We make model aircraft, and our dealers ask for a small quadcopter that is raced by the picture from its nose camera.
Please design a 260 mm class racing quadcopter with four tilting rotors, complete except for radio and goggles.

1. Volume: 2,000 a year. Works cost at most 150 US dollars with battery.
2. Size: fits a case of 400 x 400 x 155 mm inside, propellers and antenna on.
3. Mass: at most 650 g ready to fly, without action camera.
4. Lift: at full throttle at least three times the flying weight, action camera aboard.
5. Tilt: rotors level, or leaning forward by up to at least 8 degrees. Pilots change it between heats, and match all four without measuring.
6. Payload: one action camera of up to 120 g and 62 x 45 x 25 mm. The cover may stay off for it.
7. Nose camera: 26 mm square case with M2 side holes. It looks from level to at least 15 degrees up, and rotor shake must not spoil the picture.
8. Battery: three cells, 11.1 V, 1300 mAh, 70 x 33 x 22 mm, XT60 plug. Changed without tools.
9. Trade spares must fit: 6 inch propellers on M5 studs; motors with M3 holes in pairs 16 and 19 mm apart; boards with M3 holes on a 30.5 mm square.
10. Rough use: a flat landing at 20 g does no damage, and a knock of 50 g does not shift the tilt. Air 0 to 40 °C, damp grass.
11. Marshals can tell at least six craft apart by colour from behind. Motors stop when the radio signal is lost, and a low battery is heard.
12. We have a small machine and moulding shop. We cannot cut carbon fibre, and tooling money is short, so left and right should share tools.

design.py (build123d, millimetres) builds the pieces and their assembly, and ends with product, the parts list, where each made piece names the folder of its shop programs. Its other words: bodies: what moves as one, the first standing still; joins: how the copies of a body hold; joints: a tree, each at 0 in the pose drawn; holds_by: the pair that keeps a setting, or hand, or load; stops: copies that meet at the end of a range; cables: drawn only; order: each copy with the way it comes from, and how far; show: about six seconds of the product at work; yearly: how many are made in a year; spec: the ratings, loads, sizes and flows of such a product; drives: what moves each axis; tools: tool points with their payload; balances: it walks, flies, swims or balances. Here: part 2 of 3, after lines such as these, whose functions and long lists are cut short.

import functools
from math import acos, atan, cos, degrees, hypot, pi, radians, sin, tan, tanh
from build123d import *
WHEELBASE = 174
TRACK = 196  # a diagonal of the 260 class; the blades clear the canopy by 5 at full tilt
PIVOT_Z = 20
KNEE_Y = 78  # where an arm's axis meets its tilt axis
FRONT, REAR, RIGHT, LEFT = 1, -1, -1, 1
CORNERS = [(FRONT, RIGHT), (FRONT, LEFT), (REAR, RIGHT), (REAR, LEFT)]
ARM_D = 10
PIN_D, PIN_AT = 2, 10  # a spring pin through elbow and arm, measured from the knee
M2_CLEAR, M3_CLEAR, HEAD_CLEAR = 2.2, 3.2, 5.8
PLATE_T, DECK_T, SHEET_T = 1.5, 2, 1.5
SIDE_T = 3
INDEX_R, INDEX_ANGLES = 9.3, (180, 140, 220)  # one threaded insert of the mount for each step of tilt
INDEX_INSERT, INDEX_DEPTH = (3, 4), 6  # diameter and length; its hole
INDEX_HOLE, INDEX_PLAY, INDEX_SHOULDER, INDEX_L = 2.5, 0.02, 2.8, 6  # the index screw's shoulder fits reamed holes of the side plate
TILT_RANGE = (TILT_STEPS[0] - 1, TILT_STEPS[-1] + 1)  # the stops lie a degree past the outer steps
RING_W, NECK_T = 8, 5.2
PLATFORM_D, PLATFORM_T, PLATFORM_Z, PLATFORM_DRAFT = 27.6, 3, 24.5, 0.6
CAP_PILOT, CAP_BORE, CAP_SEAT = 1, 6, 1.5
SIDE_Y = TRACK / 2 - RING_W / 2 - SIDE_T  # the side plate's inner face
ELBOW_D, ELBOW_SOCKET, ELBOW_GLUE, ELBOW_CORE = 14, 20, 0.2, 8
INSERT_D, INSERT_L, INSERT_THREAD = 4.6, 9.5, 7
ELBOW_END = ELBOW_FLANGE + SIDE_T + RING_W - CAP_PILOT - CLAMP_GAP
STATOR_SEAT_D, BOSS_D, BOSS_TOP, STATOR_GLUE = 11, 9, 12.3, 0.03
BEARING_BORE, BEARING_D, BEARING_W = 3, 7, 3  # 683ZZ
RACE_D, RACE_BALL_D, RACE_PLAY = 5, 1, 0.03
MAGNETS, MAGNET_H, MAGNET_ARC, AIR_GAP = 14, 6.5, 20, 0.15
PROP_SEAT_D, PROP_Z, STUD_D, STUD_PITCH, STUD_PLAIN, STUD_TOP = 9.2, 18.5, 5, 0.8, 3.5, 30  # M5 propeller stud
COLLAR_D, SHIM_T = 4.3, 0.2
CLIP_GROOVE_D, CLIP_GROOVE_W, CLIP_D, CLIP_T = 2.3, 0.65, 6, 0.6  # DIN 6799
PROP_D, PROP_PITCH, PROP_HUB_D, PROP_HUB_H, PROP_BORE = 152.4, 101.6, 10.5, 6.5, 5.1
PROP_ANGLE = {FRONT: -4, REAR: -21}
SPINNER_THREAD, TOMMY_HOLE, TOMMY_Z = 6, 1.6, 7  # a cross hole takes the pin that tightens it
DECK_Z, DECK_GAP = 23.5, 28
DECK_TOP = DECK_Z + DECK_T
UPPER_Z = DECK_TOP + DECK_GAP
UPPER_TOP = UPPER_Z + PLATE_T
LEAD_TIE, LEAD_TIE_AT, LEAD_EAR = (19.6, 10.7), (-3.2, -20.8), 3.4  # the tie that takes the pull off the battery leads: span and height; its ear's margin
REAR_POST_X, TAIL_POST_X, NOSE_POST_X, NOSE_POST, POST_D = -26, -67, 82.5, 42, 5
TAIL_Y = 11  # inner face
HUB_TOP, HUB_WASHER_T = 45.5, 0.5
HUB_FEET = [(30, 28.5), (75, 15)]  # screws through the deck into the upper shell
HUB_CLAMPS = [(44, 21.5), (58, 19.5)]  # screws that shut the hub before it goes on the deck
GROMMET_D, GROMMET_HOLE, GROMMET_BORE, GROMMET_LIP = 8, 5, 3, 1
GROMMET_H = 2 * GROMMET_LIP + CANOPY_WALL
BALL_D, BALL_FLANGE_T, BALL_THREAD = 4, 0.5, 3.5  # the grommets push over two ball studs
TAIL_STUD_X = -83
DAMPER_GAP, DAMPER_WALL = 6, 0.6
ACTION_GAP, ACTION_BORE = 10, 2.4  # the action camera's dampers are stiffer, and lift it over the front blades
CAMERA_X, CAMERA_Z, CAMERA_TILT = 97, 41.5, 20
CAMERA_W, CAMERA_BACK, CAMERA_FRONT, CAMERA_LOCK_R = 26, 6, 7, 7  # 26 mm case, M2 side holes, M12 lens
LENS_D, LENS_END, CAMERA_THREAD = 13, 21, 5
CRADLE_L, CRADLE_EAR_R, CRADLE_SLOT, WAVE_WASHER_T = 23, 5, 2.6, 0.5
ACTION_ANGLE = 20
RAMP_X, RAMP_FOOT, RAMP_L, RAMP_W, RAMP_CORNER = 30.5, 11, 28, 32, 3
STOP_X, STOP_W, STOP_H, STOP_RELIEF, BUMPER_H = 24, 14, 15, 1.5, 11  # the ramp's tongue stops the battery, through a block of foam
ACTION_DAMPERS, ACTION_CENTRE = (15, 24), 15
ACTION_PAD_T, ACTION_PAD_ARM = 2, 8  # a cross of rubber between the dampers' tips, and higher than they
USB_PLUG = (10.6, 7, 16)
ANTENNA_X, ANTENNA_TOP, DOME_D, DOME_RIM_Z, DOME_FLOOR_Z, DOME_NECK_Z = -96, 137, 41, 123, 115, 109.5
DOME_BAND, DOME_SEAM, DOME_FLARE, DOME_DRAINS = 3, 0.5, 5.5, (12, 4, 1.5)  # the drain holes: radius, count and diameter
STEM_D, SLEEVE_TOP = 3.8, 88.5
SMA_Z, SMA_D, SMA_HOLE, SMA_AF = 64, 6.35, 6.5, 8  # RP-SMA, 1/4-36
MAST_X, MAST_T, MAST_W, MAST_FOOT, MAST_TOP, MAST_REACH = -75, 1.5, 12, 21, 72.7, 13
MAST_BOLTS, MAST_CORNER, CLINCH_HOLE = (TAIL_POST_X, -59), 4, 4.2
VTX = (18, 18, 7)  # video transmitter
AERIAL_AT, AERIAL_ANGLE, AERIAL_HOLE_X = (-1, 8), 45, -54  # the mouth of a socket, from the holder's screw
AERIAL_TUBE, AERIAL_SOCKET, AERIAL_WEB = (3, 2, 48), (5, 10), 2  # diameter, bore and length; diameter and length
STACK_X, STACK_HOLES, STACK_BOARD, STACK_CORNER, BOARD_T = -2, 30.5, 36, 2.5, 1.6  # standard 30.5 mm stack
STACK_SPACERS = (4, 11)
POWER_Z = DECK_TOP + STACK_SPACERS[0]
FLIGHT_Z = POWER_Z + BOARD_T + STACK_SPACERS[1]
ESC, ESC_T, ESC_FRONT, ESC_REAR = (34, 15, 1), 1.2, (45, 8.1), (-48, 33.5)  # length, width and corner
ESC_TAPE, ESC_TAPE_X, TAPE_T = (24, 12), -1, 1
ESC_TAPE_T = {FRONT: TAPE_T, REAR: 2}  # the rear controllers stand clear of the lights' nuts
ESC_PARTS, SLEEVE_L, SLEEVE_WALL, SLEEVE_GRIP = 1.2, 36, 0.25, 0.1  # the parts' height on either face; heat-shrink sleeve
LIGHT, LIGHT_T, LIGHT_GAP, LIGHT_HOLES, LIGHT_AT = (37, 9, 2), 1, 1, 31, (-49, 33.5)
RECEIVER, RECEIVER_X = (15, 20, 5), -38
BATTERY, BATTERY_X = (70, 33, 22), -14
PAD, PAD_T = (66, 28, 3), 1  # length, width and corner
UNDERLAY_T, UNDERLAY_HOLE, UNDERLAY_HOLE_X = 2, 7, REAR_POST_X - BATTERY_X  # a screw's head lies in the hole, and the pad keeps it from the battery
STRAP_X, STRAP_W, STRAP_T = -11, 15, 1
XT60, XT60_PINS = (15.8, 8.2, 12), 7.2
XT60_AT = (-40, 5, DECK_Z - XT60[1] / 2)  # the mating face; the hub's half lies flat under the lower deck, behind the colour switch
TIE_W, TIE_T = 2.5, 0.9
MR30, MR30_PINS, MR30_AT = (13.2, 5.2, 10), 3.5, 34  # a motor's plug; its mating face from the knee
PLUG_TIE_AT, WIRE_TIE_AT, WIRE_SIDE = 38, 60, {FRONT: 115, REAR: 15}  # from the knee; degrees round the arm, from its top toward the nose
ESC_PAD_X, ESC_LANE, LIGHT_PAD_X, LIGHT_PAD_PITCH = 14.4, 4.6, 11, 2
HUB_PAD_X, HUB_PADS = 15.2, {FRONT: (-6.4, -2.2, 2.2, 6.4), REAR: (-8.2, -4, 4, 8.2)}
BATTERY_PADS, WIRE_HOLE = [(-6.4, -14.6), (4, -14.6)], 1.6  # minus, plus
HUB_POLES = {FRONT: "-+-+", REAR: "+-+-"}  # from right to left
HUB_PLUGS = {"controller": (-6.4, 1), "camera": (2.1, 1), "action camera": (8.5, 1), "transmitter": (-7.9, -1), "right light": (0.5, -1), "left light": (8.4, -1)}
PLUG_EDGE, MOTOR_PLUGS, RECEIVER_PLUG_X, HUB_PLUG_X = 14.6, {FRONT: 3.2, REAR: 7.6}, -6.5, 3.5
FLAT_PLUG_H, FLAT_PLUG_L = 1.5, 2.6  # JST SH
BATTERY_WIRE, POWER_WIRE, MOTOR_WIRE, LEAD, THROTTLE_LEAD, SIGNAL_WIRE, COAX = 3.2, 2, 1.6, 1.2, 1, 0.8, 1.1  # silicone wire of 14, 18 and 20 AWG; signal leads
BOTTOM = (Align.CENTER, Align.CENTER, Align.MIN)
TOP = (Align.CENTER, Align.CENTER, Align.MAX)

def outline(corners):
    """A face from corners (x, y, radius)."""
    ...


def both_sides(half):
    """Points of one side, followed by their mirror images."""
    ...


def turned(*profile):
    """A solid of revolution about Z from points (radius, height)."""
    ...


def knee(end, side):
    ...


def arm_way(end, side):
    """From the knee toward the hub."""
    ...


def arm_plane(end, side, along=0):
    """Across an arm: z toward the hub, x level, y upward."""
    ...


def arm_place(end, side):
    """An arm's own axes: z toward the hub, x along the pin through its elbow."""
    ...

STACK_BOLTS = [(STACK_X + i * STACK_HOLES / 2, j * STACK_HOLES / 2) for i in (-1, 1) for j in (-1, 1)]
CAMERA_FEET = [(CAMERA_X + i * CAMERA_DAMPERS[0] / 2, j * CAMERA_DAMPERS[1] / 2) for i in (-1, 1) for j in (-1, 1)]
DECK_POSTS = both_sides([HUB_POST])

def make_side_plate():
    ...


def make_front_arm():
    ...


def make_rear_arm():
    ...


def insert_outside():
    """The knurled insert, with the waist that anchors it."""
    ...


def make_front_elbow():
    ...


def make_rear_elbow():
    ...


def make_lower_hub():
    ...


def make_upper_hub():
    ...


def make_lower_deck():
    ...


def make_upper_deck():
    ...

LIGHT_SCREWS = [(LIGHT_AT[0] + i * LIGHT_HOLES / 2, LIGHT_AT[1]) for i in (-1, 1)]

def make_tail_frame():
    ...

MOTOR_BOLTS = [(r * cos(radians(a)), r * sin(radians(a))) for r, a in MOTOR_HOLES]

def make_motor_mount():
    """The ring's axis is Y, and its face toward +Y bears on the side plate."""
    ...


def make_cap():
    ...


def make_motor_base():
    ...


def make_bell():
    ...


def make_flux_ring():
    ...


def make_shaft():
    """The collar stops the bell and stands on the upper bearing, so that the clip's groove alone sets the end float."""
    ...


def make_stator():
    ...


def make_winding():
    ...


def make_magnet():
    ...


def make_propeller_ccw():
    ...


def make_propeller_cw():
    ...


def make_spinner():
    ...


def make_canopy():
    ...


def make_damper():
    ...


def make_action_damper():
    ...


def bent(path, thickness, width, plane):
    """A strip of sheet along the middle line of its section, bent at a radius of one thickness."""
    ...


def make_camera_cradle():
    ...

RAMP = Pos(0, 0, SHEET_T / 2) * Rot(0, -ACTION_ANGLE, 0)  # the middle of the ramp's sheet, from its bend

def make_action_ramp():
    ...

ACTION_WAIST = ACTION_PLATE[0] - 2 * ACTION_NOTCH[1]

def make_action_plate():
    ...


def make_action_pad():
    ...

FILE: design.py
def make_antenna_bracket():
    """The upright's rear face lies at x = 0."""
    middle, top = MAST_T / 2, MAST_TOP - UPPER_TOP
    with BuildPart() as bracket:
        add(bent([(MAST_FOOT, middle), (middle, middle), (middle, top - middle), (-MAST_REACH, top - middle)], MAST_T, MAST_W, Plane.XZ))
        fillet(bracket.edges().filter_by(Axis.Z).filter_by(lambda e: abs(e.center().X) > MAST_REACH - 0.1), MAST_CORNER)
        with Locations(*[(x - MAST_X, 0, 0) for x in MAST_BOLTS]):
            Cylinder(M3_CLEAR / 2, 4 * MAST_T, mode=Mode.SUBTRACT)
        with Locations((TAIL_STUD_X - MAST_X, 0, top)):
            Cylinder(CLINCH_HOLE / 2, 4 * MAST_T, mode=Mode.SUBTRACT)
        with Locations(Plane.YZ.shift_origin((0, 0, SMA_Z - UPPER_TOP))):
            Cylinder(SMA_HOLE / 2, 4 * MAST_T, mode=Mode.SUBTRACT)
    return bracket.part


def make_battery_pad():
    with BuildPart() as pad:
        with BuildSketch():
            RectangleRounded(*PAD)
        extrude(amount=PAD_T)
    return pad.part


def make_pad_underlay():
    with BuildPart() as underlay:
        with BuildSketch():
            RectangleRounded(*PAD)
            with Locations((UNDERLAY_HOLE_X, 0)):
                Circle(UNDERLAY_HOLE / 2, mode=Mode.SUBTRACT)
        extrude(amount=UNDERLAY_T)
    return underlay.part


# ================================================================ Boards

def make_stack_board(wire_holes):
    with BuildPart() as board:
        with BuildSketch():
            RectangleRounded(STACK_BOARD, STACK_BOARD, STACK_CORNER)
            with GridLocations(STACK_HOLES, STACK_HOLES, 2, 2):
                Circle(M3_CLEAR / 2, mode=Mode.SUBTRACT)
            for place in wire_holes:
                with Locations(place):
                    Circle(WIRE_HOLE / 2, mode=Mode.SUBTRACT)
        extrude(amount=BOARD_T)
    return board.part


def make_power_hub():
    return make_stack_board([*BATTERY_PADS, *[(end * HUB_PAD_X, y) for end in HUB_PADS for y in HUB_PADS[end]]])


def make_flight_controller():
    return make_stack_board([])


def make_speed_controller():
    with BuildPart() as board:
        with BuildSketch():
            RectangleRounded(*ESC)
        extrude(amount=ESC_T)
    return board.part


def make_light_board():
    with BuildPart() as board:
        with BuildSketch():
            RectangleRounded(*LIGHT)
            with GridLocations(LIGHT_HOLES, 0, 2, 1):
                Circle(M2_CLEAR / 2, mode=Mode.SUBTRACT)
        extrude(amount=LIGHT_T)
    return board.part


# ================================================================ Bought parts

def tube(outer, bore, length):
    with BuildPart() as part:
        Cylinder(outer / 2, length, align=BOTTOM)
        Hole(bore / 2)
    return part.part


def block(length, width, height, radius):
    with BuildPart() as part:
        with BuildSketch():
            RectangleRounded(length, width, radius)
        extrude(amount=height)
    return part.part


def screw(d, length, head, key):
    """head: its profile from the rim of the bearing face to the top."""
    top = head[-1][1]
    with BuildPart() as part:
        add(turned((0, -length), (0.38 * d, -length), (d / 2, 0.12 * d - length), (d / 2, 0), *head, (0, top)))
        with BuildSketch(Plane.XY.offset(top)):
            RegularPolygon(key / 2, 6, major_radius=False)
        extrude(amount=-0.6 * top, mode=Mode.SUBTRACT)
    return part.part


def button_screw(length):
    return screw(3, length, [(2.85, 0), (2.85, 0.25), (2.6, 0.66), (2, 1.25), (1.25, 1.65)], 2)


def socket_screw(d, length):
    radius, key = {2: (1.9, 1.5), 3: (2.75, 2.5)}[d]
    return screw(d, length, [(radius, 0), (radius, 0.9 * d), (radius - 0.08 * d, d)], key)


def make_index_screw():
    with BuildPart() as part:
        add(screw(2, INDEX_L, [(2, 0), (2, 1.8), (1.8, 2)], 1.5))
        shoulder = (INDEX_HOLE - INDEX_PLAY) / 2
        add(turned((0, 0), (0, -INDEX_SHOULDER), (1, -INDEX_SHOULDER), (shoulder, 0.2 - INDEX_SHOULDER), (shoulder, 0)))
    return part.part


def make_ball_stud():
    """It stands on its flange, and is driven by a key in the ball."""
    neck, ball = GROMMET_BORE / 2, BALL_D / 2
    centre = BALL_FLANGE_T + GROMMET_H + (ball ** 2 - neck ** 2) ** 0.5
    with BuildPart() as stud:
        add(turned((0, -BALL_THREAD), (1.15, -BALL_THREAD), (1.5, 0.35 - BALL_THREAD), (1.5, 0), (3, 0), (3, BALL_FLANGE_T), (neck, BALL_FLANGE_T), (neck, centre), (0, centre)))
        with Locations((0, 0, centre)):
            Sphere(ball)
        split(bisect_by=Plane.XY.offset(centre + 0.8 * ball), keep=Keep.BOTTOM)
        with BuildSketch(Plane.XY.offset(centre)):
            RegularPolygon(1.5 / 2, 6, major_radius=False)
        extrude(amount=ball, mode=Mode.SUBTRACT)
    return stud.part


def make_spring_pin():
    radius, half = PIN_D / 2, ELBOW_D / 2
    with BuildPart() as pin:
        add(turned((0.6, -half), (radius - 0.15, -half), (radius, 0.4 - half), (radius, half - 0.4), (radius - 0.15, half), (0.6, half)))
        Box(PIN_D, 0.2, ELBOW_D, align=(Align.MIN, Align.CENTER, Align.CENTER), mode=Mode.SUBTRACT)
    return pin.part


def tapping_screw(length):
    with BuildPart() as part:
        add(turned((0, -length), (0.3, -length), (1.45, 2.3 - length), (1.45, 0), (2.75, 0), (2.75, 1.4), (1.8, 2.4), (0, 2.4)))
        with BuildSketch(Plane.XY.offset(2.4)):
            with PolarLocations(0, 2, angular_range=180):
                Rectangle(3, 0.7)
        extrude(amount=-1.5, mode=Mode.SUBTRACT)
    return part.part


def nut(d, flats, height):
    with BuildPart() as part:
        with BuildSketch():
            RegularPolygon(flats / 2, 6, major_radius=False)
            Circle(d / 2, mode=Mode.SUBTRACT)
        extrude(amount=height)
    return part.part


def make_lock_nut():
    with BuildPart() as part:
        add(nut(3, 5.5, 2.4))
        add(turned((1.5, 2.4), (2.6, 2.4), (2.6, 3.4), (2.2, 4), (1.5, 4)))
    return part.part


def make_outer_ring():
    """With its balls and shields."""
    with BuildPart() as ring:
        add(turned((2.65, 0), (BEARING_D / 2, 0), (BEARING_D / 2, BEARING_W), (2.65, BEARING_W), (2.65, BEARING_W - 0.3), (2.25, BEARING_W - 0.3), (2.25, 0.3), (2.65, 0.3)))
        with Locations((0, 0, BEARING_W / 2)):
            Torus(RACE_D / 2, RACE_BALL_D / 2)
    return ring.part


def make_inner_ring():
    """The balls run in its groove, and keep it in the bearing."""
    with BuildPart() as ring:
        add(tube(COLLAR_D, BEARING_BORE, BEARING_W))
        with Locations((0, 0, BEARING_W / 2)):
            Torus(RACE_D / 2, RACE_BALL_D / 2 + RACE_PLAY, mode=Mode.SUBTRACT)
    return ring.part


def make_insert():
    with BuildPart() as insert:
        add(insert_outside())
        Hole(3 / 2, INSERT_THREAD)
    return insert.part


def make_index_insert():
    with BuildPart() as insert:
        Cylinder(INDEX_INSERT[0] / 2, INDEX_INSERT[1], align=TOP)
        Hole(2 / 2)
    return insert.part


def make_clinch_nut():
    with BuildPart() as part:
        add(turned((1.5, -0.9), (CLINCH_HOLE / 2, -0.9), (CLINCH_HOLE / 2, 0), (3.15, 0), (3.15, 1.5), (1.5, 1.5)))
    return part.part


def make_clip():
    with BuildPart() as clip:
        with BuildSketch():
            Circle(CLIP_D / 2)
            Circle(CLIP_GROOVE_D / 2, mode=Mode.SUBTRACT)
            Rectangle(CLIP_D, 0.84 * CLIP_GROOVE_D, align=(Align.MIN, Align.CENTER), mode=Mode.SUBTRACT)
        extrude(amount=CLIP_T)
    return clip.part


def make_grommet():
    outer, neck, bore, top = GROMMET_D / 2, GROMMET_HOLE / 2, GROMMET_BORE / 2, GROMMET_H
    with BuildPart() as grommet:
        add(turned((bore, 0), (outer, 0), (outer, GROMMET_LIP), (neck, GROMMET_LIP), (neck, top - GROMMET_LIP), (outer, top - GROMMET_LIP), (outer - 0.8, top), (bore, top)))
    return grommet.part


def make_camera():
    """It looks along X; the origin is on its pivot."""
    lens = LENS_D / 2
    with BuildPart() as camera:
        with BuildSketch(Plane.YZ.offset(-CAMERA_BACK)):
            RectangleRounded(CAMERA_W, CAMERA_W, 2.5)
        extrude(amount=CAMERA_BACK + CAMERA_FRONT)
        with Locations(Plane.YZ):
            add(turned((0, CAMERA_FRONT), (7.5, CAMERA_FRONT), (7.5, 10.5), (7.2, 10.5), (7.2, 13), (6, 13), (6, 16), (lens, 16.5), (lens, LENS_END - 0.5),
                       (lens - 0.5, LENS_END), (lens - 1.5, LENS_END), (lens - 2, LENS_END - 1), (0, LENS_END - 0.3)))
        with Locations(*[Pos(0, side * CAMERA_W / 2, z) * Rot(-90 * side, 0, 0) for side in (RIGHT, LEFT) for z in (0, -CAMERA_LOCK_R)]):
            Cylinder(2 / 2, CAMERA_THREAD, align=TOP, mode=Mode.SUBTRACT)
    return camera.part


JACK_L, PLUG_FACE = 12, 7  # from the transmitter's rear face


def make_transmitter():
    """Its jack points along -X from the origin."""
    with BuildPart() as transmitter:
        with BuildSketch(Plane.YZ):
            RectangleRounded(*VTX[1:], 1.5)
        extrude(amount=VTX[0])
        with BuildSketch(Plane.XY.offset(VTX[2] / 2)):
            with Locations((VTX[0] / 2, 0)):
                with GridLocations(0, 2.5, 1, 5):
                    Rectangle(VTX[0] - 6, 1)
        extrude(amount=-1, mode=Mode.SUBTRACT)
        with Locations(Plane.YZ):
            Cylinder(SMA_D / 2, JACK_L, align=TOP)
    return transmitter.part


PLUG_DEPTH = JACK_L - PLUG_FACE
PLUG_X = MAST_X + MAST_T - PLUG_FACE - ANTENNA_X
PLUG_TOP = 9


def make_antenna_plug():
    """The right-angle plug; all the antenna's parts have their origin where its two axes meet."""
    with BuildPart() as plug:
        Box(7, 7, 7)
        Cylinder(2.2, PLUG_TOP, align=BOTTOM)
        with Locations(Plane.YZ):
            Cylinder(2.8, PLUG_X - 8, align=BOTTOM)
        with BuildSketch(Plane.YZ.offset(PLUG_X)):
            RegularPolygon(SMA_AF / 2, 6, major_radius=False)
        extrude(amount=-8)
        with Locations(Plane.YZ.offset(PLUG_X)):
            Cylinder(SMA_D / 2, PLUG_DEPTH, align=TOP, mode=Mode.SUBTRACT)
    return plug.part


def make_antenna_sleeve():
    top, stem = SLEEVE_TOP - SMA_Z, STEM_D / 2
    with BuildPart() as sleeve:
        add(turned((2.2, 3.5), (2.9, 3.5), (2.8, top - 9), (stem + 0.4, top - 7.5), (stem + 0.4, top), (stem, top), (stem, PLUG_TOP), (2.2, PLUG_TOP)))
    return sleeve.part


def make_antenna_stem():
    with BuildPart() as stem:
        with Locations((0, 0, PLUG_TOP)):
            Cylinder(STEM_D / 2, DOME_FLOOR_Z + 3 - SMA_Z - PLUG_TOP, align=BOTTOM)
    return stem.part


def make_antenna_dome():
    """A cup with a flared neck, and a domed lid; a seam runs round above the rim."""
    rim, floor, neck, top = (z - SMA_Z for z in (DOME_RIM_Z, DOME_FLOOR_Z, DOME_NECK_Z, ANTENNA_TOP))
    radius, stem, seam = DOME_D / 2, STEM_D / 2, rim + DOME_BAND
    with BuildPart() as dome:
        with BuildSketch(Plane.XZ):
            with BuildLine():
                Polyline((stem, floor + 2.2), (stem, neck), (3.4, neck), (3.6, floor - 3.5))
                RadiusArc((3.6, floor - 3.5), (8.5, floor + 1), DOME_FLARE)
                Polyline((8.5, floor + 1), (radius - 4, floor + 1.5), (radius, rim - DOME_BAND / 2), (radius, rim + DOME_BAND / 2), (radius - 1.1, seam), (radius - 1.9, seam),
                         (radius - 1.9, seam + DOME_SEAM), (radius - 1.4, seam + DOME_SEAM))
                RadiusArc((radius - 1.4, seam + DOME_SEAM), (0, top), -23)
                Line((0, top), (0, top - 1))
                RadiusArc((0, top - 1), (radius - 2.7, seam), 22)
                Polyline((radius - 2.7, seam), (radius - 1.1, rim + 1), (radius - 1.1, rim - 1.2), (radius - 4.5, floor + 2.5), (stem, floor + 2.2))
            make_face()
        revolve(axis=Axis.Z)
        with Locations((0, 0, floor)):
            with PolarLocations(*DOME_DRAINS[:2], start_angle=-20):
                Cylinder(DOME_DRAINS[2] / 2, 4, align=BOTTOM, mode=Mode.SUBTRACT)
    return dome.part


def aerial_socket(side):
    """From the holder's screw, under the deck; z runs along the aerial."""
    return Plane((AERIAL_AT[0], side * AERIAL_AT[1], -AERIAL_SOCKET[0] / 2), z_dir=(-cos(radians(AERIAL_ANGLE)), side * sin(radians(AERIAL_ANGLE)), 0))


def make_aerial_holder():
    outer, length = AERIAL_SOCKET
    with BuildPart() as holder:
        with BuildSketch():
            add(outline(both_sides([(5, 2, 1), (AERIAL_AT[0] - 1, AERIAL_AT[1] + 1, 0), (AERIAL_AT[0] - 6, AERIAL_AT[1] + 6, 0), (-5, 0.8 * AERIAL_AT[1], 2)])))
            Circle(M3_CLEAR / 2, mode=Mode.SUBTRACT)
        extrude(amount=-AERIAL_WEB)
        with Locations(aerial_socket(RIGHT), aerial_socket(LEFT)):
            Cylinder(outer / 2 - 0.1, length, align=BOTTOM)
            Cylinder(AERIAL_TUBE[0] / 2, length, align=BOTTOM, mode=Mode.SUBTRACT)
    return holder.part


SLEEVE_ROOM = {FRONT: POWER_WIRE + 0.1, REAR: ESC_PARTS + POWER_WIRE + 0.1}  # over the board; at the rear the supply wires run back over its parts


def make_sleeve(end):
    """Shrunk onto a speed controller's long edges; the origin is the board's."""
    height = ESC_PARTS + ESC_T + SLEEVE_ROOM[end]
    with BuildPart() as sleeve:
        with BuildSketch(Plane.YZ):
            with Locations((0, height / 2 - ESC_PARTS)):
                RectangleRounded(ESC[1] + 2 * (SLEEVE_WALL - SLEEVE_GRIP), height + 2 * SLEEVE_WALL, 1 + SLEEVE_WALL)
                RectangleRounded(ESC[1] - 2 * SLEEVE_GRIP, height, 1, mode=Mode.SUBTRACT)
        extrude(amount=SLEEVE_L / 2, both=True)
    return sleeve.part


def make_battery():
    with BuildPart() as battery:
        Box(*BATTERY, align=BOTTOM)
        fillet(battery.edges(), 3)
    return battery.part


def make_strap():
    """Round the battery, its pad and the upper deck; the origin is under the deck."""
    height = PLATE_T + UNDERLAY_T + PAD_T + BATTERY[2]
    inside = both_sides([(0, BATTERY[1] / 2, 0), (height, BATTERY[1] / 2, 3)])
    outside = both_sides([(-STRAP_T, BATTERY[1] / 2 + STRAP_T, STRAP_T), (height + STRAP_T, BATTERY[1] / 2 + STRAP_T, 3 + STRAP_T)])
    with BuildPart() as strap:
        with BuildSketch(Plane.ZY):
            add(outline(outside))
            add(outline(inside), mode=Mode.SUBTRACT)
        extrude(amount=STRAP_W / 2, both=True)
    return strap.part


def make_camera_strap():
    """Through the plate's notches, round its pad and the parked USB plug; the origin is under the plate."""
    height = USB_PLUG[1] + PLATE_T + ACTION_PAD_T
    top, half = height - USB_PLUG[1], ACTION_WAIST / 2
    inside = [(half, top, 0), (-half, top, 0), (-half, 0, 0), (-USB_PLUG[0] / 2, -USB_PLUG[1], 0), (USB_PLUG[0] / 2, -USB_PLUG[1], 0), (half, 0, 0)]
    with BuildPart() as strap:
        with BuildSketch(Plane.XZ):
            add(offset(outline(inside), STRAP_T, mode=Mode.PRIVATE))
            add(outline(inside), mode=Mode.SUBTRACT)
        extrude(amount=STRAP_W / 2, both=True)
    return strap.part


def make_usb_plug():
    """Micro-B; it points along Z from the middle of its grip."""
    with BuildPart() as plug:
        with BuildSketch():
            RectangleRounded(*USB_PLUG[:2], 2)
        extrude(amount=USB_PLUG[2] / 2, both=True)
        with BuildSketch(Plane.XY.offset(USB_PLUG[2] / 2)):
            Trapezoid(6.85, 1.8, 70)
        extrude(amount=5.4)
    return plug.part


def make_mr30():
    """Half of a mated pair, from the mating face along Z; its width lies along Y."""
    width, thick, length = MR30
    with BuildPart() as plug:
        with BuildSketch():
            SlotOverall(width, thick, rotation=90)
        extrude(amount=length - 2)
        with GridLocations(0, MR30_PINS, 1, 3):
            Cylinder(1.3, length, align=BOTTOM)
    return plug.part


def make_xt60():
    """Half of a mated pair, from the mating face along Z."""
    width, thick, length = XT60
    with BuildPart() as plug:
        with BuildSketch() as section:
            Rectangle(width, thick)
            chamfer(section.vertices().group_by(Axis.X)[-1], 1.5)
        extrude(amount=length - 2)
        with GridLocations(XT60_PINS, 0, 2, 1):
            Cylinder(2.2, length, align=BOTTOM)
    return plug.part


def make_cable_tie():
    """Round an arm and three wires, which lie toward +X."""
    with BuildPart() as tie:
        with BuildSketch():
            for wall, mode in ((TIE_T, Mode.ADD), (0, Mode.SUBTRACT)):
                with BuildSketch(mode=mode):
                    Circle(ARM_D / 2 + wall)
                    with Locations((3.1, 0)):
                        Circle(3.8 + wall)
            with Locations((8.6, 0)):
                Rectangle(3, 4)
        extrude(amount=TIE_W / 2, both=True)
    return tie.part


MR30_R = (ARM_D + MR30[1]) / 2


def make_plug_tie():
    """Round an arm and a motor's socket, which lies toward +X."""
    with BuildPart() as tie:
        with BuildSketch():
            for wall, mode in ((TIE_T, Mode.ADD), (0, Mode.SUBTRACT)):
                with BuildSketch(mode=mode):
                    Circle(ARM_D / 2 + wall)
                    with Locations((MR30_R, 0)):
                        SlotOverall(MR30[0] + 2 * wall, MR30[1] + 2 * wall, rotation=90)
                    Polygon(*both_sides([(0, ARM_D / 2 + wall), (MR30_R, MR30[0] / 2 + wall)])[::-1], align=None)
            with Locations((MR30_R + MR30[1] / 2, 0)):
                Rectangle(3, 4, align=(Align.MIN, Align.CENTER))
        extrude(amount=TIE_W / 2, both=True)
    return tie.part


def make_lead_tie():
    """Through the lower deck and over both battery leads; the origin is under the deck."""
    span, height = LEAD_TIE
    with BuildPart() as tie:
        with BuildSketch(Plane.XZ):
            with Locations((0, height / 2)):
                RectangleRounded(span + TIE_T, height + 2 * TIE_T, 1 + TIE_T)
                RectangleRounded(span - TIE_T, height, 1, mode=Mode.SUBTRACT)
            Rectangle(4, 3, align=(Align.CENTER, Align.MAX))
        extrude(amount=TIE_W / 2, both=True)
    return tie.part


def make_hub_plug_tie():
    """Round the lower deck and the hub's half of the battery plug; the origin is under the deck."""
    width, thick, _ = XT60
    with BuildPart() as tie:
        with BuildSketch(Plane.XZ):
            with Locations((0, (DECK_T - thick) / 2)):
                RectangleRounded(width + 2 * TIE_T, thick + DECK_T + 2 * TIE_T, TIE_T)
                Rectangle(width, thick + DECK_T, mode=Mode.SUBTRACT)
            with Locations((width / 2, -thick / 2)):
                Rectangle(3, 4, align=(Align.MIN, Align.CENTER))
        extrude(amount=TIE_W / 2, both=True)
    return tie.part


# ================================================================ Places

def pivot(end, side):
    """A mount's place: +Y is inboard."""
    return Pos(end * WHEELBASE / 2, side * TRACK / 2, PIVOT_Z) * Rot(0, 0, 90 + 90 * side)


def motor(end, side):
    return pivot(end, side) * Pos(0, 0, PLATFORM_Z)


def outward(x, y, z):
    """A place whose Z points away from the centre line."""
    return Pos(x, y, z) * Rot(-90 if y > 0 else 90, 0, 0)


def elbow_place(end, side):
    way = arm_way(end, side)
    return Plane(knee(end, side), x_dir=way, z_dir=way.cross(Vector(0, side, 0))).location


def upright(y):
    """A flat piece drawn in x and z, whose thickness runs from y toward -Y."""
    return Pos(0, y, 0) * Rot(90, 0, 0)


def below(x, y, z):
    return Pos(x, y, z) * Rot(180, 0, 0)


def round_arm(end, side, along, angle):
    """A place on an arm's axis, whose X points at an angle from the arm's top toward the nose."""
    return arm_plane(end, side, along).location * Rot(0, 0, 90 - side * angle)


def motor_plug(end, side):
    """The mating face of a motor's plug, beside its arm; Z points toward the hub."""
    return round_arm(end, side, MR30_AT, WIRE_SIDE[end]) * Pos(MR30_R, 0, 0)


PIVOT_AT = [pivot(*c) for c in CORNERS]
MOTOR_AT = [motor(*c) for c in CORNERS]
PROP_AT = [Pos(end * WHEELBASE / 2, side * TRACK / 2, PIVOT_Z + PLATFORM_Z + PROP_Z) * Rot(0, 0, PROP_ANGLE[end]) for end, side in CORNERS]
HAND = [-end * side for end, side in CORNERS]  # 1: anticlockwise from above
CCW, CW = [k for k in range(4) if HAND[k] > 0], [k for k in range(4) if HAND[k] < 0]
ESC_LIFT = {end: tape + SLEEVE_WALL + ESC_PARTS for end, tape in ESC_TAPE_T.items()}
ESC_AT = [Pos(ESC_FRONT[0], side * ESC_FRONT[1], DECK_TOP + ESC_LIFT[end]) if end == FRONT else outward(ESC_REAR[0], side * (TAIL_Y - ESC_LIFT[end]), ESC_REAR[1]) * Rot(180, 0, 0)
          for end, side in CORNERS]
LIGHT_Y = TAIL_Y + PLATE_T + LIGHT_GAP
LIGHT_PLACES = [outward(LIGHT_AT[0], side * LIGHT_Y, LIGHT_AT[1]) for side in (RIGHT, LEFT)]
CAMERA_SCREWS_AT = [outward(CAMERA_X, side * (CAMERA_W / 2 + SHEET_T), CAMERA_Z + z) for side in (RIGHT, LEFT) for z in (0, -CAMERA_LOCK_R)]
RAMP_AT = Pos(RAMP_X, 0, UPPER_TOP)
ACTION_AT = RAMP_AT * RAMP * Pos(ACTION_CENTRE, 0, SHEET_T / 2 + ACTION_GAP)
ACTION_FEET = [(i * ACTION_DAMPERS[0] / 2, j * ACTION_DAMPERS[1] / 2) for i in (-1, 1) for j in (-1, 1)]
XT60_PLACE = Pos(*XT60_AT)
USB_PLACE = ACTION_AT * Pos(0, 0, -USB_PLUG[1] / 2) * Rot(90, 0, 0)
AERIAL_PLACE = Pos(TAIL_POST_X, 0, DECK_Z)
CANOPY_SEATS = [(TAIL_STUD_X, 0, MAST_TOP + BALL_FLANGE_T), (NOSE_POST_X, 0, DECK_TOP + NOSE_POST + BALL_FLANGE_T)]
BUMPER_T = STOP_X - BATTERY_X - BATTERY[0] / 2
BATTERY_Z = UPPER_TOP + UNDERLAY_T + PAD_T

if __name__ == "__main__":
    side_plate, tail_frame, mount, cap, damper = make_side_plate(), make_tail_frame(), make_motor_mount(), make_cap(), make_damper()
    front_arm, rear_arm, front_elbow, rear_elbow = make_front_arm(), make_rear_arm(), make_front_elbow(), make_rear_elbow()
    base, stator, winding, bell, flux_ring, magnet, shaft = make_motor_base(), make_stator(), make_winding(), make_bell(), make_flux_ring(), make_magnet(), make_shaft()
    propeller_ccw, propeller_cw, spinner = make_propeller_ccw(), make_propeller_cw(), make_spinner()
    speed_controller, light_board, xt60, cable_tie, grommet = make_speed_controller(), make_light_board(), make_xt60(), make_cable_tie(), make_grommet()
    inner_ring, outer_ring, clip, insert = make_inner_ring(), make_outer_ring(), make_clip(), make_insert()
    shim, index_insert, index_screw, spring_pin = tube(COLLAR_D, BEARING_BORE, SHIM_T), make_index_insert(), make_index_screw(), make_spring_pin()
    action_damper, mr30, plug_tie, ball_stud, aerial_tube = make_action_damper(), make_mr30(), make_plug_tie(), make_ball_stud(), tube(*AERIAL_TUBE)
    front_sleeve, rear_sleeve, motor_screw = make_sleeve(FRONT), make_sleeve(REAR), screw(3, 6, [(2.75, 0), (2.75, 1.7), (2.45, 2)], 2)
    m3x6, m3x8, m3x25, m3_nut = button_screw(6), button_screw(8), button_screw(25), nut(3, 5.5, 2.4)
    cap_screw, m2x5, m2x6, m2_nut, lock_nut = socket_screw(3, 8), socket_screw(2, 5), socket_screw(2, 6), nut(2, 4, 1.6), make_lock_nut()
    hub_washer, wave_washer, light_spacer = tube(7, M3_CLEAR, HUB_WASHER_T), tube(5, M2_CLEAR, WAVE_WASHER_T), tube(5, M2_CLEAR, LIGHT_GAP)
    short_post, long_post = tube(POST_D, 3, UPPER_Z - HUB_TOP), tube(POST_D, 3, DECK_GAP)
    low_spacer, high_spacer = [tube(POST_D, M3_CLEAR, length) for length in STACK_SPACERS]
    hub_screw, clamp_screw = tapping_screw(22), tapping_screw(19)
    front_tape, rear_tape = [block(*ESC_TAPE, ESC_TAPE_T[end], 1) for end in (FRONT, REAR)]
    antenna_at, camera_at = Pos(ANTENNA_X, 0, SMA_Z), Pos(CAMERA_X, 0, CAMERA_Z)
    motor_seat = PLATFORM_Z - PLATFORM_T + 0.06
    bearings = [at * Pos(0, 0, z) for at in MOTOR_AT for z in (0, BOSS_TOP - BEARING_W)]

    assembly = Compound(children=[
        Pos(0, 0, DECK_Z) * make_lower_deck(),  # Lower deck-1
        Pos() * make_lower_hub(),  # Lower hub-1
        Pos() * make_upper_hub(),  # Upper hub-1
        *[below(x, y, DECK_Z) * m3x25 for x, y in DECK_POSTS],  # Hub bolt
        *[below(x, y, DECK_Z) * hub_washer for x, y in both_sides(HUB_FEET)],  # Hub washer
        *[below(x, y, DECK_Z - HUB_WASHER_T) * hub_screw for x, y in both_sides(HUB_FEET)],  # Hub screw
        *[below(x, y, DECK_TOP) * clamp_screw for x, y in both_sides(HUB_CLAMPS)],  # Clamp screw
        *[arm_place(FRONT, side).location * front_arm for side in (RIGHT, LEFT)],  # Front arm
        *[arm_place(REAR, side).location * rear_arm for side in (RIGHT, LEFT)],  # Rear arm
        *[elbow_place(FRONT, side) * front_elbow for side in (RIGHT, LEFT)],  # Front elbow
        *[elbow_place(REAR, side) * rear_elbow for side in (RIGHT, LEFT)],  # Rear elbow
        *[elbow_place(*corner) * Pos(PIN_AT, 0, 0) * spring_pin for corner in CORNERS],  # Elbow pin

        *[outward(end * WHEELBASE / 2, side * (KNEE_Y + ELBOW_END), PIVOT_Z) * insert for end, side in CORNERS],  # Insert
        *[upright(y) * side_plate for y in (-SIDE_Y, SIDE_Y + SIDE_T)],  # Side plate
        *[at * mount for at in PIVOT_AT],  # Motor mount
        *[at * outward(0, -RING_W / 2, 0) * cap for at in PIVOT_AT],  # Cap
        *[at * outward(0, -RING_W / 2 - CAP_SEAT, 0) * cap_screw for at in PIVOT_AT],  # Cap screw
        *[at * Rot(0, a, 0) * outward(0, RING_W / 2, INDEX_R) * index_insert for at in PIVOT_AT for a in INDEX_ANGLES],  # Index insert
        *[at * outward(0, RING_W / 2 + SIDE_T, -INDEX_R) * index_screw for at in PIVOT_AT],  # Index screw
        *[at * base for at in MOTOR_AT],  # Motor base
        *[at * below(x, y, motor_seat) * motor_screw for at in PIVOT_AT for x, y in MOTOR_BOLTS],  # Motor screw
        *[at * outer_ring for at in bearings],  # Bearing outer ring
        *[at * inner_ring for at in bearings],  # Bearing inner ring
        *[at * stator for at in MOTOR_AT],  # Stator
        *[at * winding for at in MOTOR_AT],  # Winding
        *[MOTOR_AT[k] * bell for k in CCW],  # Right-hand bell
        *[MOTOR_AT[k] * bell for k in CW],  # Left-hand bell
        *[at * flux_ring for at in MOTOR_AT],  # Flux ring
        *[at * Rot(0, 0, 360 * k / MAGNETS - MAGNET_ARC / 2) * magnet for at in MOTOR_AT for k in range(MAGNETS)],  # Magnet
        *[at * shaft for at in MOTOR_AT],  # Shaft
        *[at * Pos(0, 0, -SHIM_T) * shim for at in MOTOR_AT],  # Lower shim
        *[at * Pos(0, 0, -SHIM_T - CLIP_T - 0.02) * clip for at in MOTOR_AT],  # Shaft clip
        PROP_AT[0] * propeller_ccw,  # Black propeller CCW-1
        PROP_AT[1] * propeller_cw,  # Black propeller CW-1
        PROP_AT[2] * propeller_cw,  # Grey propeller CW-1
        PROP_AT[3] * propeller_ccw,  # Grey propeller CCW-1
        *[PROP_AT[k] * Pos(0, 0, PROP_HUB_H) * spinner for k in CCW],  # Right-hand spinner
        *[PROP_AT[k] * Pos(0, 0, PROP_HUB_H) * spinner for k in CW],  # Left-hand spinner
        *[below(x, y, DECK_Z) * m3x25 for x, y in STACK_BOLTS],  # Stack bolt
        *[Pos(x, y, DECK_TOP) * low_spacer for x, y in STACK_BOLTS],  # Short spacer
        Pos(STACK_X, 0, POWER_Z) * make_power_hub(),  # Power hub-1
        *[Pos(x, y, POWER_Z + BOARD_T) * high_spacer for x, y in STACK_BOLTS],  # Long spacer
        Pos(STACK_X, 0, FLIGHT_Z) * make_flight_controller(),  # Flight controller-1
        *[Pos(x, y, FLIGHT_Z + BOARD_T) * m3_nut for x, y in STACK_BOLTS],  # Stack nut
        *[at * Pos(ESC_TAPE_X, 0, -ESC_LIFT[FRONT]) * front_tape for at in ESC_AT[:2]],  # Deck tape
        *[at * Pos(ESC_TAPE_X, 0, -ESC_LIFT[REAR]) * rear_tape for at in ESC_AT[2:]],  # Controller tape
        *[at * speed_controller for at in ESC_AT],  # Speed controller
        *[at * front_sleeve for at in ESC_AT[:2]],  # Front sleeve
        *[at * rear_sleeve for at in ESC_AT[2:]],  # Rear sleeve
        *[upright(y) * tail_frame for y in (-TAIL_Y, TAIL_Y + PLATE_T)],  # Tail frame
        *[at * light_board for at in LIGHT_PLACES],  # Light board
        *[outward(x, side * (TAIL_Y + PLATE_T), z) * light_spacer for side in (RIGHT, LEFT) for x, z in LIGHT_SCREWS],  # Light spacer
        *[outward(x, side * (LIGHT_Y + LIGHT_T), z) * m2x5 for side in (RIGHT, LEFT) for x, z in LIGHT_SCREWS],  # Light screw
        *[outward(x, side * TAIL_Y, z) * below(0, 0, 0) * m2_nut for side in (RIGHT, LEFT) for x, z in LIGHT_SCREWS],  # Light nut
        *[Pos(x, y, HUB_TOP) * short_post for x, y in DECK_POSTS],  # Front standoff
        *[Pos(x, 0, DECK_TOP) * long_post for x in (REAR_POST_X, TAIL_POST_X)],  # Rear standoff
        Pos(NOSE_POST_X, 0, DECK_TOP) * tube(POST_D, 3, NOSE_POST),  # Canopy standoff-1
        *[below(x, 0, DECK_Z) * m3x8 for x in (REAR_POST_X, NOSE_POST_X)],  # Standoff screw
        Pos(REAR_POST_X, 0, UPPER_TOP) * m3x8,  # Standoff screw-3
        AERIAL_PLACE * make_aerial_holder(),  # Aerial holder-1
        *[AERIAL_PLACE * aerial_socket(side).location * aerial_tube for side in (RIGHT, LEFT)],  # Aerial tube
        below(TAIL_POST_X, 0, DECK_Z - AERIAL_WEB) * button_screw(10),  # Holder screw-1
        Pos(0, 0, UPPER_Z) * make_upper_deck(),  # Upper deck-1
        RAMP_AT * make_action_ramp(),  # Action ramp-1
        *[Pos(x, y, UPPER_TOP + SHEET_T) * m3x6 for x, y in DECK_POSTS],  # Deck screw
        *[Pos(x, y, DECK_Z - DAMPER_GAP / 2) * damper for x, y in CAMERA_FEET],  # Damper
        *[ACTION_AT * Pos(x, y, -ACTION_GAP / 2) * action_damper for x, y in ACTION_FEET],  # Action damper
        ACTION_AT * make_action_plate(),  # Action camera plate-1
        ACTION_AT * Pos(0, 0, PLATE_T) * make_action_pad(),  # Action camera pad-1
        ACTION_AT * make_camera_strap(),  # Camera strap-1
        USB_PLACE * make_usb_plug(),  # USB plug-1
        Pos(STOP_X, 0, BATTERY_Z + BUMPER_H / 2) * Rot(0, -90, 0) * block(BUMPER_H, STOP_W, BUMPER_T, 2),  # Bumper-1
        camera_at * make_camera_cradle(),  # Camera cradle-1
        camera_at * make_camera(),  # Camera-1
        *[at * wave_washer for at in CAMERA_SCREWS_AT],  # Camera washer
        *[at * Pos(0, 0, WAVE_WASHER_T) * m2x6 for at in CAMERA_SCREWS_AT],  # Camera screw
        Pos(MAST_X, 0, UPPER_TOP) * make_antenna_bracket(),  # Antenna bracket-1
        *[Pos(x, 0, UPPER_TOP + MAST_T) * m3x8 for x in MAST_BOLTS],  # Bracket screw
        below(MAST_BOLTS[1], 0, UPPER_Z) * lock_nut,  # Bracket nut-1
        below(TAIL_STUD_X, 0, MAST_TOP - MAST_T) * make_clinch_nut(),  # Clinch nut-1
        Pos(MAST_X + MAST_T, 0, SMA_Z) * make_transmitter(),  # Video transmitter-1
        Pos(MAST_X, 0, SMA_Z) * Rot(0, -90, 0) * nut(SMA_D, SMA_AF, 2),  # Jack nut-1
        antenna_at * make_antenna_plug(),  # Antenna plug-1
        antenna_at * make_antenna_sleeve(),  # Antenna sleeve-1
        antenna_at * make_antenna_stem(),  # Antenna stem-1
        antenna_at * make_antenna_dome(),  # Antenna dome-1
        below(RECEIVER_X, 0, UPPER_Z) * block(RECEIVER[0] - 2, RECEIVER[1] - 2, TAPE_T, 1),  # Receiver tape-1
        below(RECEIVER_X, 0, UPPER_Z - TAPE_T) * block(*RECEIVER, 1),  # Receiver-1
        Pos(BATTERY_X, 0, UPPER_TOP) * make_pad_underlay(),  # Pad underlay-1
        Pos(BATTERY_X, 0, UPPER_TOP + UNDERLAY_T) * make_battery_pad(),  # Battery pad-1
        Pos(BATTERY_X, 0, BATTERY_Z) * make_battery(),  # Battery-1
        Pos(STRAP_X, 0, UPPER_Z) * make_strap(),  # Battery strap-1
        XT60_PLACE * Rot(90, 0, 0) * xt60,  # Hub plug-1
        XT60_PLACE * Rot(-90, 0, 0) * xt60,  # Battery plug-1
        *[motor_plug(*corner) * mr30 for corner in CORNERS],  # Motor socket
        *[motor_plug(*corner) * Rot(180, 0, 0) * mr30 for corner in CORNERS],  # Motor plug
        *[round_arm(end, side, PLUG_TIE_AT, WIRE_SIDE[end]) * plug_tie for end, side in CORNERS],  # Plug tie
        *[round_arm(REAR, side, WIRE_TIE_AT, WIRE_SIDE[REAR]) * cable_tie for side in (RIGHT, LEFT)],  # Cable tie
        Pos(*LEAD_TIE_AT, DECK_Z) * make_lead_tie(),  # Lead tie-1
        Pos(XT60_AT[0], 0, DECK_Z) * make_hub_plug_tie(),  # Hub plug tie-1
        Pos() * make_canopy(),  # Canopy-1
        *[Pos(*seat) * grommet for seat in CANOPY_SEATS],  # Grommet
        *[Pos(*seat) * Pos(0, 0, -BALL_FLANGE_T) * ball_stud for seat in CANOPY_SEATS],  # Canopy stud
    ])


# ================================================================ Product

YEARLY = 2000
CARBON = {"material": "phenolic laminate", "finish": "#26282d plastic"}
NYLON = {"material": "PA6-GF30", "finish": "#222326 plastic"}
RUBBER = {"material": "rubber EPDM", "finish": "black rubber"}
SILICONE = {"material": "silicone", "finish": "black rubber"}
BLACK_ANODISED = "#17181a anodised aluminium"
BLACK_7075 = {"material": "aluminium 7075-T6", "finish": BLACK_ANODISED}
BLACK_SHEET = {"material": "aluminium 5052-H32", "finish": BLACK_ANODISED}
STATOR_UNIT = "wound stator 2204, 12 slots, 2300 rpm/V, 11.1 V 20 A"
ANTENNA_UNIT = "5.8 GHz cloverleaf antenna with right-angle RP-SMA plug"
PLUG_UNIT = "XT60 connector pair 60 A"
MOTOR_PLUG_UNIT = "MR30 three-pole keyed connector pair 30 A"
AERIAL_UNIT = "90 degree holder for receiver aerials, with two tubes 3 x 48"
NAMES = [f"{'front' if end == FRONT else 'rear'} {'right' if side == RIGHT else 'left'}" for end, side in CORNERS]
UP, DOWN = [0, 0, 1], [0, 0, -1]


def copies(name, count, first=1):
    return [f"{name}-{k}" for k in range(first, first + count)]


def share(name, k, each=1):
    """The copies that belong to corner k."""
    return copies(name, each, k * each + 1)


def handed(name, k):
    return f"Right-hand {name}-{CCW.index(k) + 1}" if k in CCW else f"Left-hand {name}-{CW.index(k) + 1}"


def of_arm(name, k):
    return f"{'Front' if CORNERS[k][0] == FRONT else 'Rear'} {name}-{k % 2 + 1}"


def propeller(k):
    return f"{'Black' if CORNERS[k][0] == FRONT else 'Grey'} propeller {'CCW' if k in CCW else 'CW'}-1"


def made(folder, look, **more):
    return {"folder": folder, **look, **more}


def bought(name, finish, material, grams, **more):
    return {"bought": name, "finish": finish, "material": material, "grams": grams, **more}


def black(name):
    return {"bought": name, "finish": "blackened steel"}


def locked(name):
    return black(f"{name} with threadlocking patch")


def thread(male, d, pitch, start, end):
    return {"male": male, "d": d, "pitch": pitch, "from": list(start), "to": list(end)}


def standoff(length):
    return bought(f"aluminium standoff M3 x {length:g}, round 5", BLACK_ANODISED, "aluminium 6061-T6", round(0.034 * length, 2), threads=[thread(False, 3, 0.5, (0, 0, 0), (0, 0, length))])


def put(names, way=None, travel=None, **more):
    step = {"put": [names] if isinstance(names, str) else names, **more}
    return {**step, "from": list(way), "travel": travel} if way else step


def arm_steps(k):
    end, side = CORNERS[k]
    return {"group": f"arm {k + 1}", "steps": [put(share("Insert", k)), put(of_arm("elbow", k), (0, -side, 0), 12), put(of_arm("arm", k), arm_way(end, side), ELBOW_SOCKET + 5),
                                               put(share("Elbow pin", k), arm_place(end, side).x_dir, ELBOW_D + 2)]}


def motor_steps(k):
    side, (low, high) = CORNERS[k][1], zip(share("Bearing outer ring", k, 2), share("Bearing inner ring", k, 2))
    return [{"group": f"rotor {k + 1}", "steps": [put(handed("bell", k)), put(share("Flux ring", k), DOWN, 8), put(share("Magnet", k, MAGNETS), DOWN, 10), put(share("Shaft", k), DOWN, 18)]},
            {"group": f"motor {k + 1}", "steps": [
                put(share("Motor base", k)), put(list(low), DOWN, 6), put(list(high), UP, 6), put(share("Stator", k) + share("Winding", k), UP, 10),
                put(f"@rotor {k + 1}", UP, 18), put(share("Lower shim", k), DOWN, 4), put(share("Shaft clip", k), (side, 0, 0), 18), put(share("Motor mount", k), DOWN, 6),
                put(share("Index insert", k, 3), (0, -side, 0), 6),
                *[put(name, path=[[0, 0, -6.3], [0, -side * 2 * y, 0]]) for name, (x, y) in zip(share("Motor screw", k, 4), MOTOR_BOLTS)]]}]


def controller_steps(k):
    """The wires are soldered on before the sleeve is shrunk."""
    return {"group": f"controller {k + 1}", "steps": [put(share("Speed controller", k)), put(of_arm("sleeve", k), (1, 0, 0), SLEEVE_L + 2)]}


def tail_steps(j, side):
    return {"group": f"tail {j + 1}", "steps": [
        put(share("Tail frame", j)), put(share("Light spacer", j, 2), (0, side, 0), 4), put(share("Light board", j), (0, side, 0), 5), put(share("Light screw", j, 2), (0, side, 0), 8),
        put(share("Light nut", j, 2), (0, -side, 0), 4), put(share("Controller tape", j), (0, -side, 0), 4), put(f"@controller {j + 3}", (0, -side, 0), 8)]}


def corner_steps(k):
    end, side = CORNERS[k]
    return [put(f"@motor {k + 1}", (0, side, 0), 20), put(share("Cap", k), (0, side, 0), 6), put(share("Cap screw", k), (0, side, 0), 14), put(share("Index screw", k), (0, -side, 0), 9),
            put(share("Motor socket", k) + share("Motor plug", k), Plane(motor_plug(end, side)).x_dir, 10)]


def corner_joints(k):
    (end, side), name = CORNERS[k], NAMES[k]
    x, y = end * WHEELBASE / 2, side * TRACK / 2
    return [{"name": f"{name} index", "type": "screw", "on": f"{name} mount", "moves": f"{name} index screw", "at": [x, side * SIDE_Y, PIVOT_Z - INDEX_R], "axis": [0, -side, 0],
             "pitch": 0.4, "range": [0, INDEX_OFF], "comes_out": True},
            # The cap screw is slackened for this too; it is tightened again once the index screw is in the new step's hole
            {"name": f"{name} tilt", "type": "hinge", "on": "frame", "moves": f"{name} mount", "at": [x, y, PIVOT_Z], "axis": [0, 1, 0], "range": list(TILT_RANGE),
             "after": {f"{name} index": INDEX_OUT}, "holds_by": [f"Motor mount-{k + 1}", f"Side plate-{k % 2 + 1}"]},
            {"name": f"{name} rotor", "type": "hinge", "on": f"{name} mount", "moves": f"{name} rotor", "at": [x, y, PIVOT_Z + PLATFORM_Z], "axis": [0, 0, HAND[k]]}]


def corner_bodies(k):
    return {f"{NAMES[k]} index screw": share("Index screw", k),
            f"{NAMES[k]} mount": [*share("Motor mount", k), *share("Index insert", k, 3), *share("Motor base", k), *share("Motor screw", k, 4), *share("Bearing outer ring", k, 2),
                                  *share("Stator", k), *share("Winding", k)],
            f"{NAMES[k]} rotor": [handed("bell", k), *share("Flux ring", k), *share("Magnet", k, MAGNETS), *share("Shaft", k), *share("Bearing inner ring", k, 2),
                                  *share("Lower shim", k), *share("Shaft clip", k), propeller(k), handed("spinner", k)]}


def corner_joins(k):
    n = k + 1
    tape, plate = (f"Deck tape-{n}", "Lower deck-1") if CORNERS[k][0] == FRONT else (f"Controller tape-{k - 1}", f"Tail frame-{k - 1}")
    # The outer rings are a light press with retaining compound; the shaft slides through the inner rings, and collar, shim and clip keep it there
    return [[of_arm("arm", k), "Lower hub-1", "clamp"], [of_arm("arm", k), "Upper hub-1", "clamp"], [of_arm("elbow", k), of_arm("arm", k), "glue"], [of_arm("elbow", k), f"Insert-{n}", "overmould"],
            [f"Elbow pin-{n}", of_arm("elbow", k), "press"], *[[name, f"Motor mount-{n}", "press"] for name in share("Index insert", k, 3)],
            *[[ring, f"Motor base-{n}", "press"] for ring in share("Bearing outer ring", k, 2)], [f"Stator-{n}", f"Motor base-{n}", "glue"],
            [f"Flux ring-{n}", handed("bell", k), "press"], [f"Shaft-{n}", handed("bell", k), "press"], [f"Shaft clip-{n}", f"Shaft-{n}", "snap"],
            *[[name, f"Flux ring-{n}", "glue"] for name in share("Magnet", k, MAGNETS)],
            [tape, plate, "glue"], [of_arm("sleeve", k), tape, "glue"], [of_arm("sleeve", k), f"Speed controller-{n}", "clamp"],
            [f"Plug tie-{n}", of_arm("arm", k), "tie"], [f"Plug tie-{n}", f"Motor socket-{n}", "tie"]]


def every(joint, value):
    return {f"{name} {joint}": value for name in NAMES}


INDEX_OUT, INDEX_OFF = 16 * 360, 17 * 360  # clear of the side plate
RAMP_UP = [-sin(radians(ACTION_ANGLE)), 0, cos(radians(ACTION_ANGLE))]
# The clockwise rotors' threads are cut left-handed, so that the propeller's drag tightens them; both hands are listed alike
STUD = [thread(True, STUD_D, STUD_PITCH, (0, 0, STUD_TOP), (0, 0, PROP_Z + STUD_PLAIN))]
SPINNER = [thread(False, STUD_D, STUD_PITCH, (0, 0, 0), (0, 0, SPINNER_THREAD))]

FORWARD, BACK, OUT, IN = [1, 0, 0], [-1, 0, 0], [0, 1, 0], [0, -1, 0]
POLE_COLOUR = {"+": "#a3161c rubber", "-": "black rubber"}
HUB_TOP_Z, FLAT_PLUG_Z, RECEIVER_Z = POWER_Z + BOARD_T, FLIGHT_Z + BOARD_T + FLAT_PLUG_H, UPPER_Z - TAPE_T - RECEIVER[2] / 2


def cable(d, finish, side, *stations):
    """Stations are (point, direction) on the frame, or with another body; their y runs outward on the side given."""
    on_side = lambda v: [round(v.X, 2), round(side * v.Y, 2), round(v.Z, 2)]
    return {"d": d, "finish": finish, "through": [[body[0] if body else "frame", on_side(Vector(point)), on_side(Vector(way).normalized())] for point, way, *body in stations]}


def on_controller(end, x, y, d):
    """The middle of a wire on a pad of the left speed controller."""
    return (ESC_AT[CORNERS.index((end, LEFT))] * Pos(x, y, ESC_T + d / 2)).position


def from_hub(name, side, shift=0, pin=0):
    """Out of a socket at the hub's left edge, and in a bow into the gap between the boards."""
    x, face = HUB_PLUGS[name]
    mouth, bow = Vector(STACK_X + x + pin, side * (PLUG_EDGE + FLAT_PLUG_L), POWER_Z + BOARD_T / 2 + face * (BOARD_T / 2 + FLAT_PLUG_H)), 3.8 if face > 0 else 4.8
    return [(mouth, (0, side, 0)), (mouth + (shift / 2, side * bow, bow), (shift / bow / 2, 0, 1)), (mouth + (shift, 0, 2 * bow), (0, -side, 0))]


def battery_leads(pole):
    """In black sleeving: from the battery down the left side to its plug, and from the hub's plug up the right side to the hub."""
    way = 1 if pole == "+" else -1
    pin, bend = (XT60_PLACE * Pos(-way * XT60_PINS / 2, XT60[2], 0)).position, 3.6 * BATTERY_WIRE
    hub_pin = pin - (0, 2 * XT60_AT[1], 0)
    outer = [(-22, 30, 16)] if way > 0 else []  # the plus leads pass outside and below the minus leads
    tab = Vector(BATTERY_X + 20 + 2.5 * way, BATTERY[1] / 2, BATTERY_Z + 12)
    pad, edge = Vector(STACK_X + BATTERY_PADS[way > 0][0] + 2.5 * way, -BATTERY_PADS[0][1], HUB_TOP_Z + BATTERY_WIRE / 2), STACK_BOARD / 2 - 0.6
    return [cable(BATTERY_WIRE, "black rubber", LEFT, (tab, OUT), (tab + (-2, bend - 0.6, -bend), (-0.25, 0, -1)), ((tab.X - 13.5, 26, 34), (-0.7, 0, -1)),
                  *[(point, BACK) for point in outer], (pin, IN)),
            cable(BATTERY_WIRE, "black rubber", RIGHT, (hub_pin, OUT), *[(point, FORWARD) for point in outer], ((pad.X, edge + bend - 1.2, pad.Z - bend + 1.2), UP),
                  ((pad.X, edge, pad.Z), IN), (pad, IN))]


def power_wire(end, k):
    """From the hub's k-th pad at one end to a speed controller."""
    y, outer = HUB_PADS[end][k], k in (0, 3)
    lane = ESC_LANE if outer == (end == FRONT) else -ESC_LANE
    pad = on_controller(end, -ESC_PAD_X, lane, POWER_WIRE)
    if end == FRONT:
        run = [((21.5, 6.6, 30.9), (1, 0.12, -0.2)), (pad, (0.55, 0.8, 0))] if outer else [(pad, FORWARD)]
    else:
        run = [*[(on_controller(end, x, lane / 2, POWER_WIRE + 2 * ESC_PARTS), BACK) for x in (SLEEVE_L / 2, -6)], (pad, (-1, 0.25, 0))]
    start = (STACK_X + end * HUB_PAD_X, abs(y), HUB_TOP_Z + POWER_WIRE / 2)
    return cable(POWER_WIRE, POLE_COLOUR[HUB_POLES[end][k]], LEFT if y > 0 else RIGHT, (start, (end, 0, 0)), *run)


def motor_wires(k, lane):
    """From a speed controller to the socket on its arm; from the plug in a slack bow over the tilt axis, and up through the motor's base to its winding."""
    (end, side), mount = CORNERS[k], f"{NAMES[k]} mount"
    pad, apart, down_arm = on_controller(end, ESC_PAD_X, -end * lane * ESC_LANE, MOTOR_WIRE), lane * (MOTOR_WIRE + 0.1), -arm_way(end, LEFT)
    socket, plug = ((motor_plug(end, LEFT) * Pos(0, end * lane * MR30_PINS, way * MR30[2])).position for way in (1, -1))
    seat = Vector(end * (WHEELBASE / 2) + apart, TRACK / 2, PIVOT_Z + PLATFORM_Z + MOTOR_WIRE / 2 + 0.05)
    if end == FRONT:
        run = [((67.8 + apart, 18.6 - 0.4 * apart, 28.6), (0.35, 1, -0.15)), ((74.5 + 1.2 * apart, 26.5 - 0.6 * apart, 27.8 + 0.5 * apart), (0.7, 0.7, 0.1))]
    else:
        tie = (round_arm(end, LEFT, WIRE_TIE_AT, WIRE_SIDE[end] - end * lane * 16.5) * Pos((ARM_D + MOTOR_WIRE) / 2 + 0.05, 0, 0)).position
        run = [(pad + (3, 0, 0), FORWARD), ((-25, 12.4, pad.Z), OUT), ((-25.5 + 0.7 * apart, 28, 35 + apart), (0, 1, 0.05)), ((-27 + apart, 42, 35.8), (-0.1, 1, 0)), (tie, down_arm)]
    bow = ((93.5 + 0.8 * apart, 63 - 0.6 * apart, 29 + 0.6 * apart), (0.1, 0.7, 0.7)) if end == FRONT else ((-80 + 0.6 * apart, 71 + 0.8 * apart, 39), (-0.65, 0.5, 0.55))
    return [cable(MOTOR_WIRE, "black rubber", side, (pad, FORWARD), *run, (socket, down_arm)),
            cable(MOTOR_WIRE, "black rubber", side, (plug, down_arm), bow, (seat - (0, 15, 0), OUT, mount), (seat - (0, 13.2, 0), OUT, mount), (seat + (0, -7.9, 4.1), (0, 0.22, 1), mount))]


def throttle_lead(end, side):
    plug = (STACK_X + end * (PLUG_EDGE + FLAT_PLUG_L), MOTOR_PLUGS[end], FLAT_PLUG_Z)
    pad = on_controller(end, -ESC_PAD_X - 0.8, 0, THROTTLE_LEAD)
    inside = [(on_controller(end, x, 0, THROTTLE_LEAD + 2 * ESC_PARTS + 0.2), BACK) for x in (SLEEVE_L / 2, -10)]
    run = [((19.6, 3.6, 39), (0, 0.1, -1)), (pad, (0.9, 0.4, -0.1))] if end == FRONT else [((-23.4, 6.6, 39.5), (0, -0.1, -1)), *inside, (pad, (-1, 0.3, 0))]
    return cable(THROTTLE_LEAD, "#3a3a3e plastic", side, (plug, (end, 0, 0)), *run)


def light_lead(side, pole):
    """A light board's supply wire, or the flat lead that returns its three colours."""
    row, pin = (-1.5, -1.5) if pole == "+" else (0.5, 0.5)
    pad = (LIGHT_PLACES[side == LEFT] * Pos(LIGHT_PAD_X, row * LIGHT_PAD_PITCH, LIGHT_T + SIGNAL_WIRE / 2)).position
    lift, out = Vector(0, 0, pole == "-"), Vector(0.6, 1, 0) * (pad.Z < LIGHT_AT[1])
    start = from_hub("left light", LEFT, -3, pin) if side == LEFT else [*from_hub("right light", RIGHT, -2, pin), (Vector(-8, 1, 37.4) + lift, (-0.5, 1, 0))]
    return cable(SIGNAL_WIRE, "black plastic", side, *start, (Vector(-15.5, 8.2, 38) + lift, (-1, 0.15, 0.2)),
                 (Vector(-25, 12.5, 40.4) + lift, (-1, 0.7, 0)), (Vector(-34.5, 16.8, 40) + out, (-1, 0, -0.6)), ((pad.X, abs(pad.Y), pad.Z), (-0.15, -0.45, -1)))


def aerial(side):
    """Coaxial lead from the receiver down through the lower deck; its bare last 31 mm lie in the tube."""
    socket = Plane(AERIAL_PLACE * aerial_socket(LEFT).location)
    return cable(COAX, "#8b8e92 plastic", side, ((RECEIVER_X - RECEIVER[0] / 2, 2, RECEIVER_Z), BACK), ((AERIAL_HOLE_X, 0.7, 42), DOWN), ((AERIAL_HOLE_X, 0.7, DECK_Z + 1), DOWN),
                 ((AERIAL_HOLE_X - 5, 2.6, socket.origin.Z - 1.5), (-1, 0.5, 0)), (socket.origin, socket.z_dir), (socket.offset(AERIAL_TUBE[2] - 1).origin, socket.z_dir))


def flat_plug(x):
    return STACK_X + x, PLUG_EDGE + FLAT_PLUG_L, FLAT_PLUG_Z
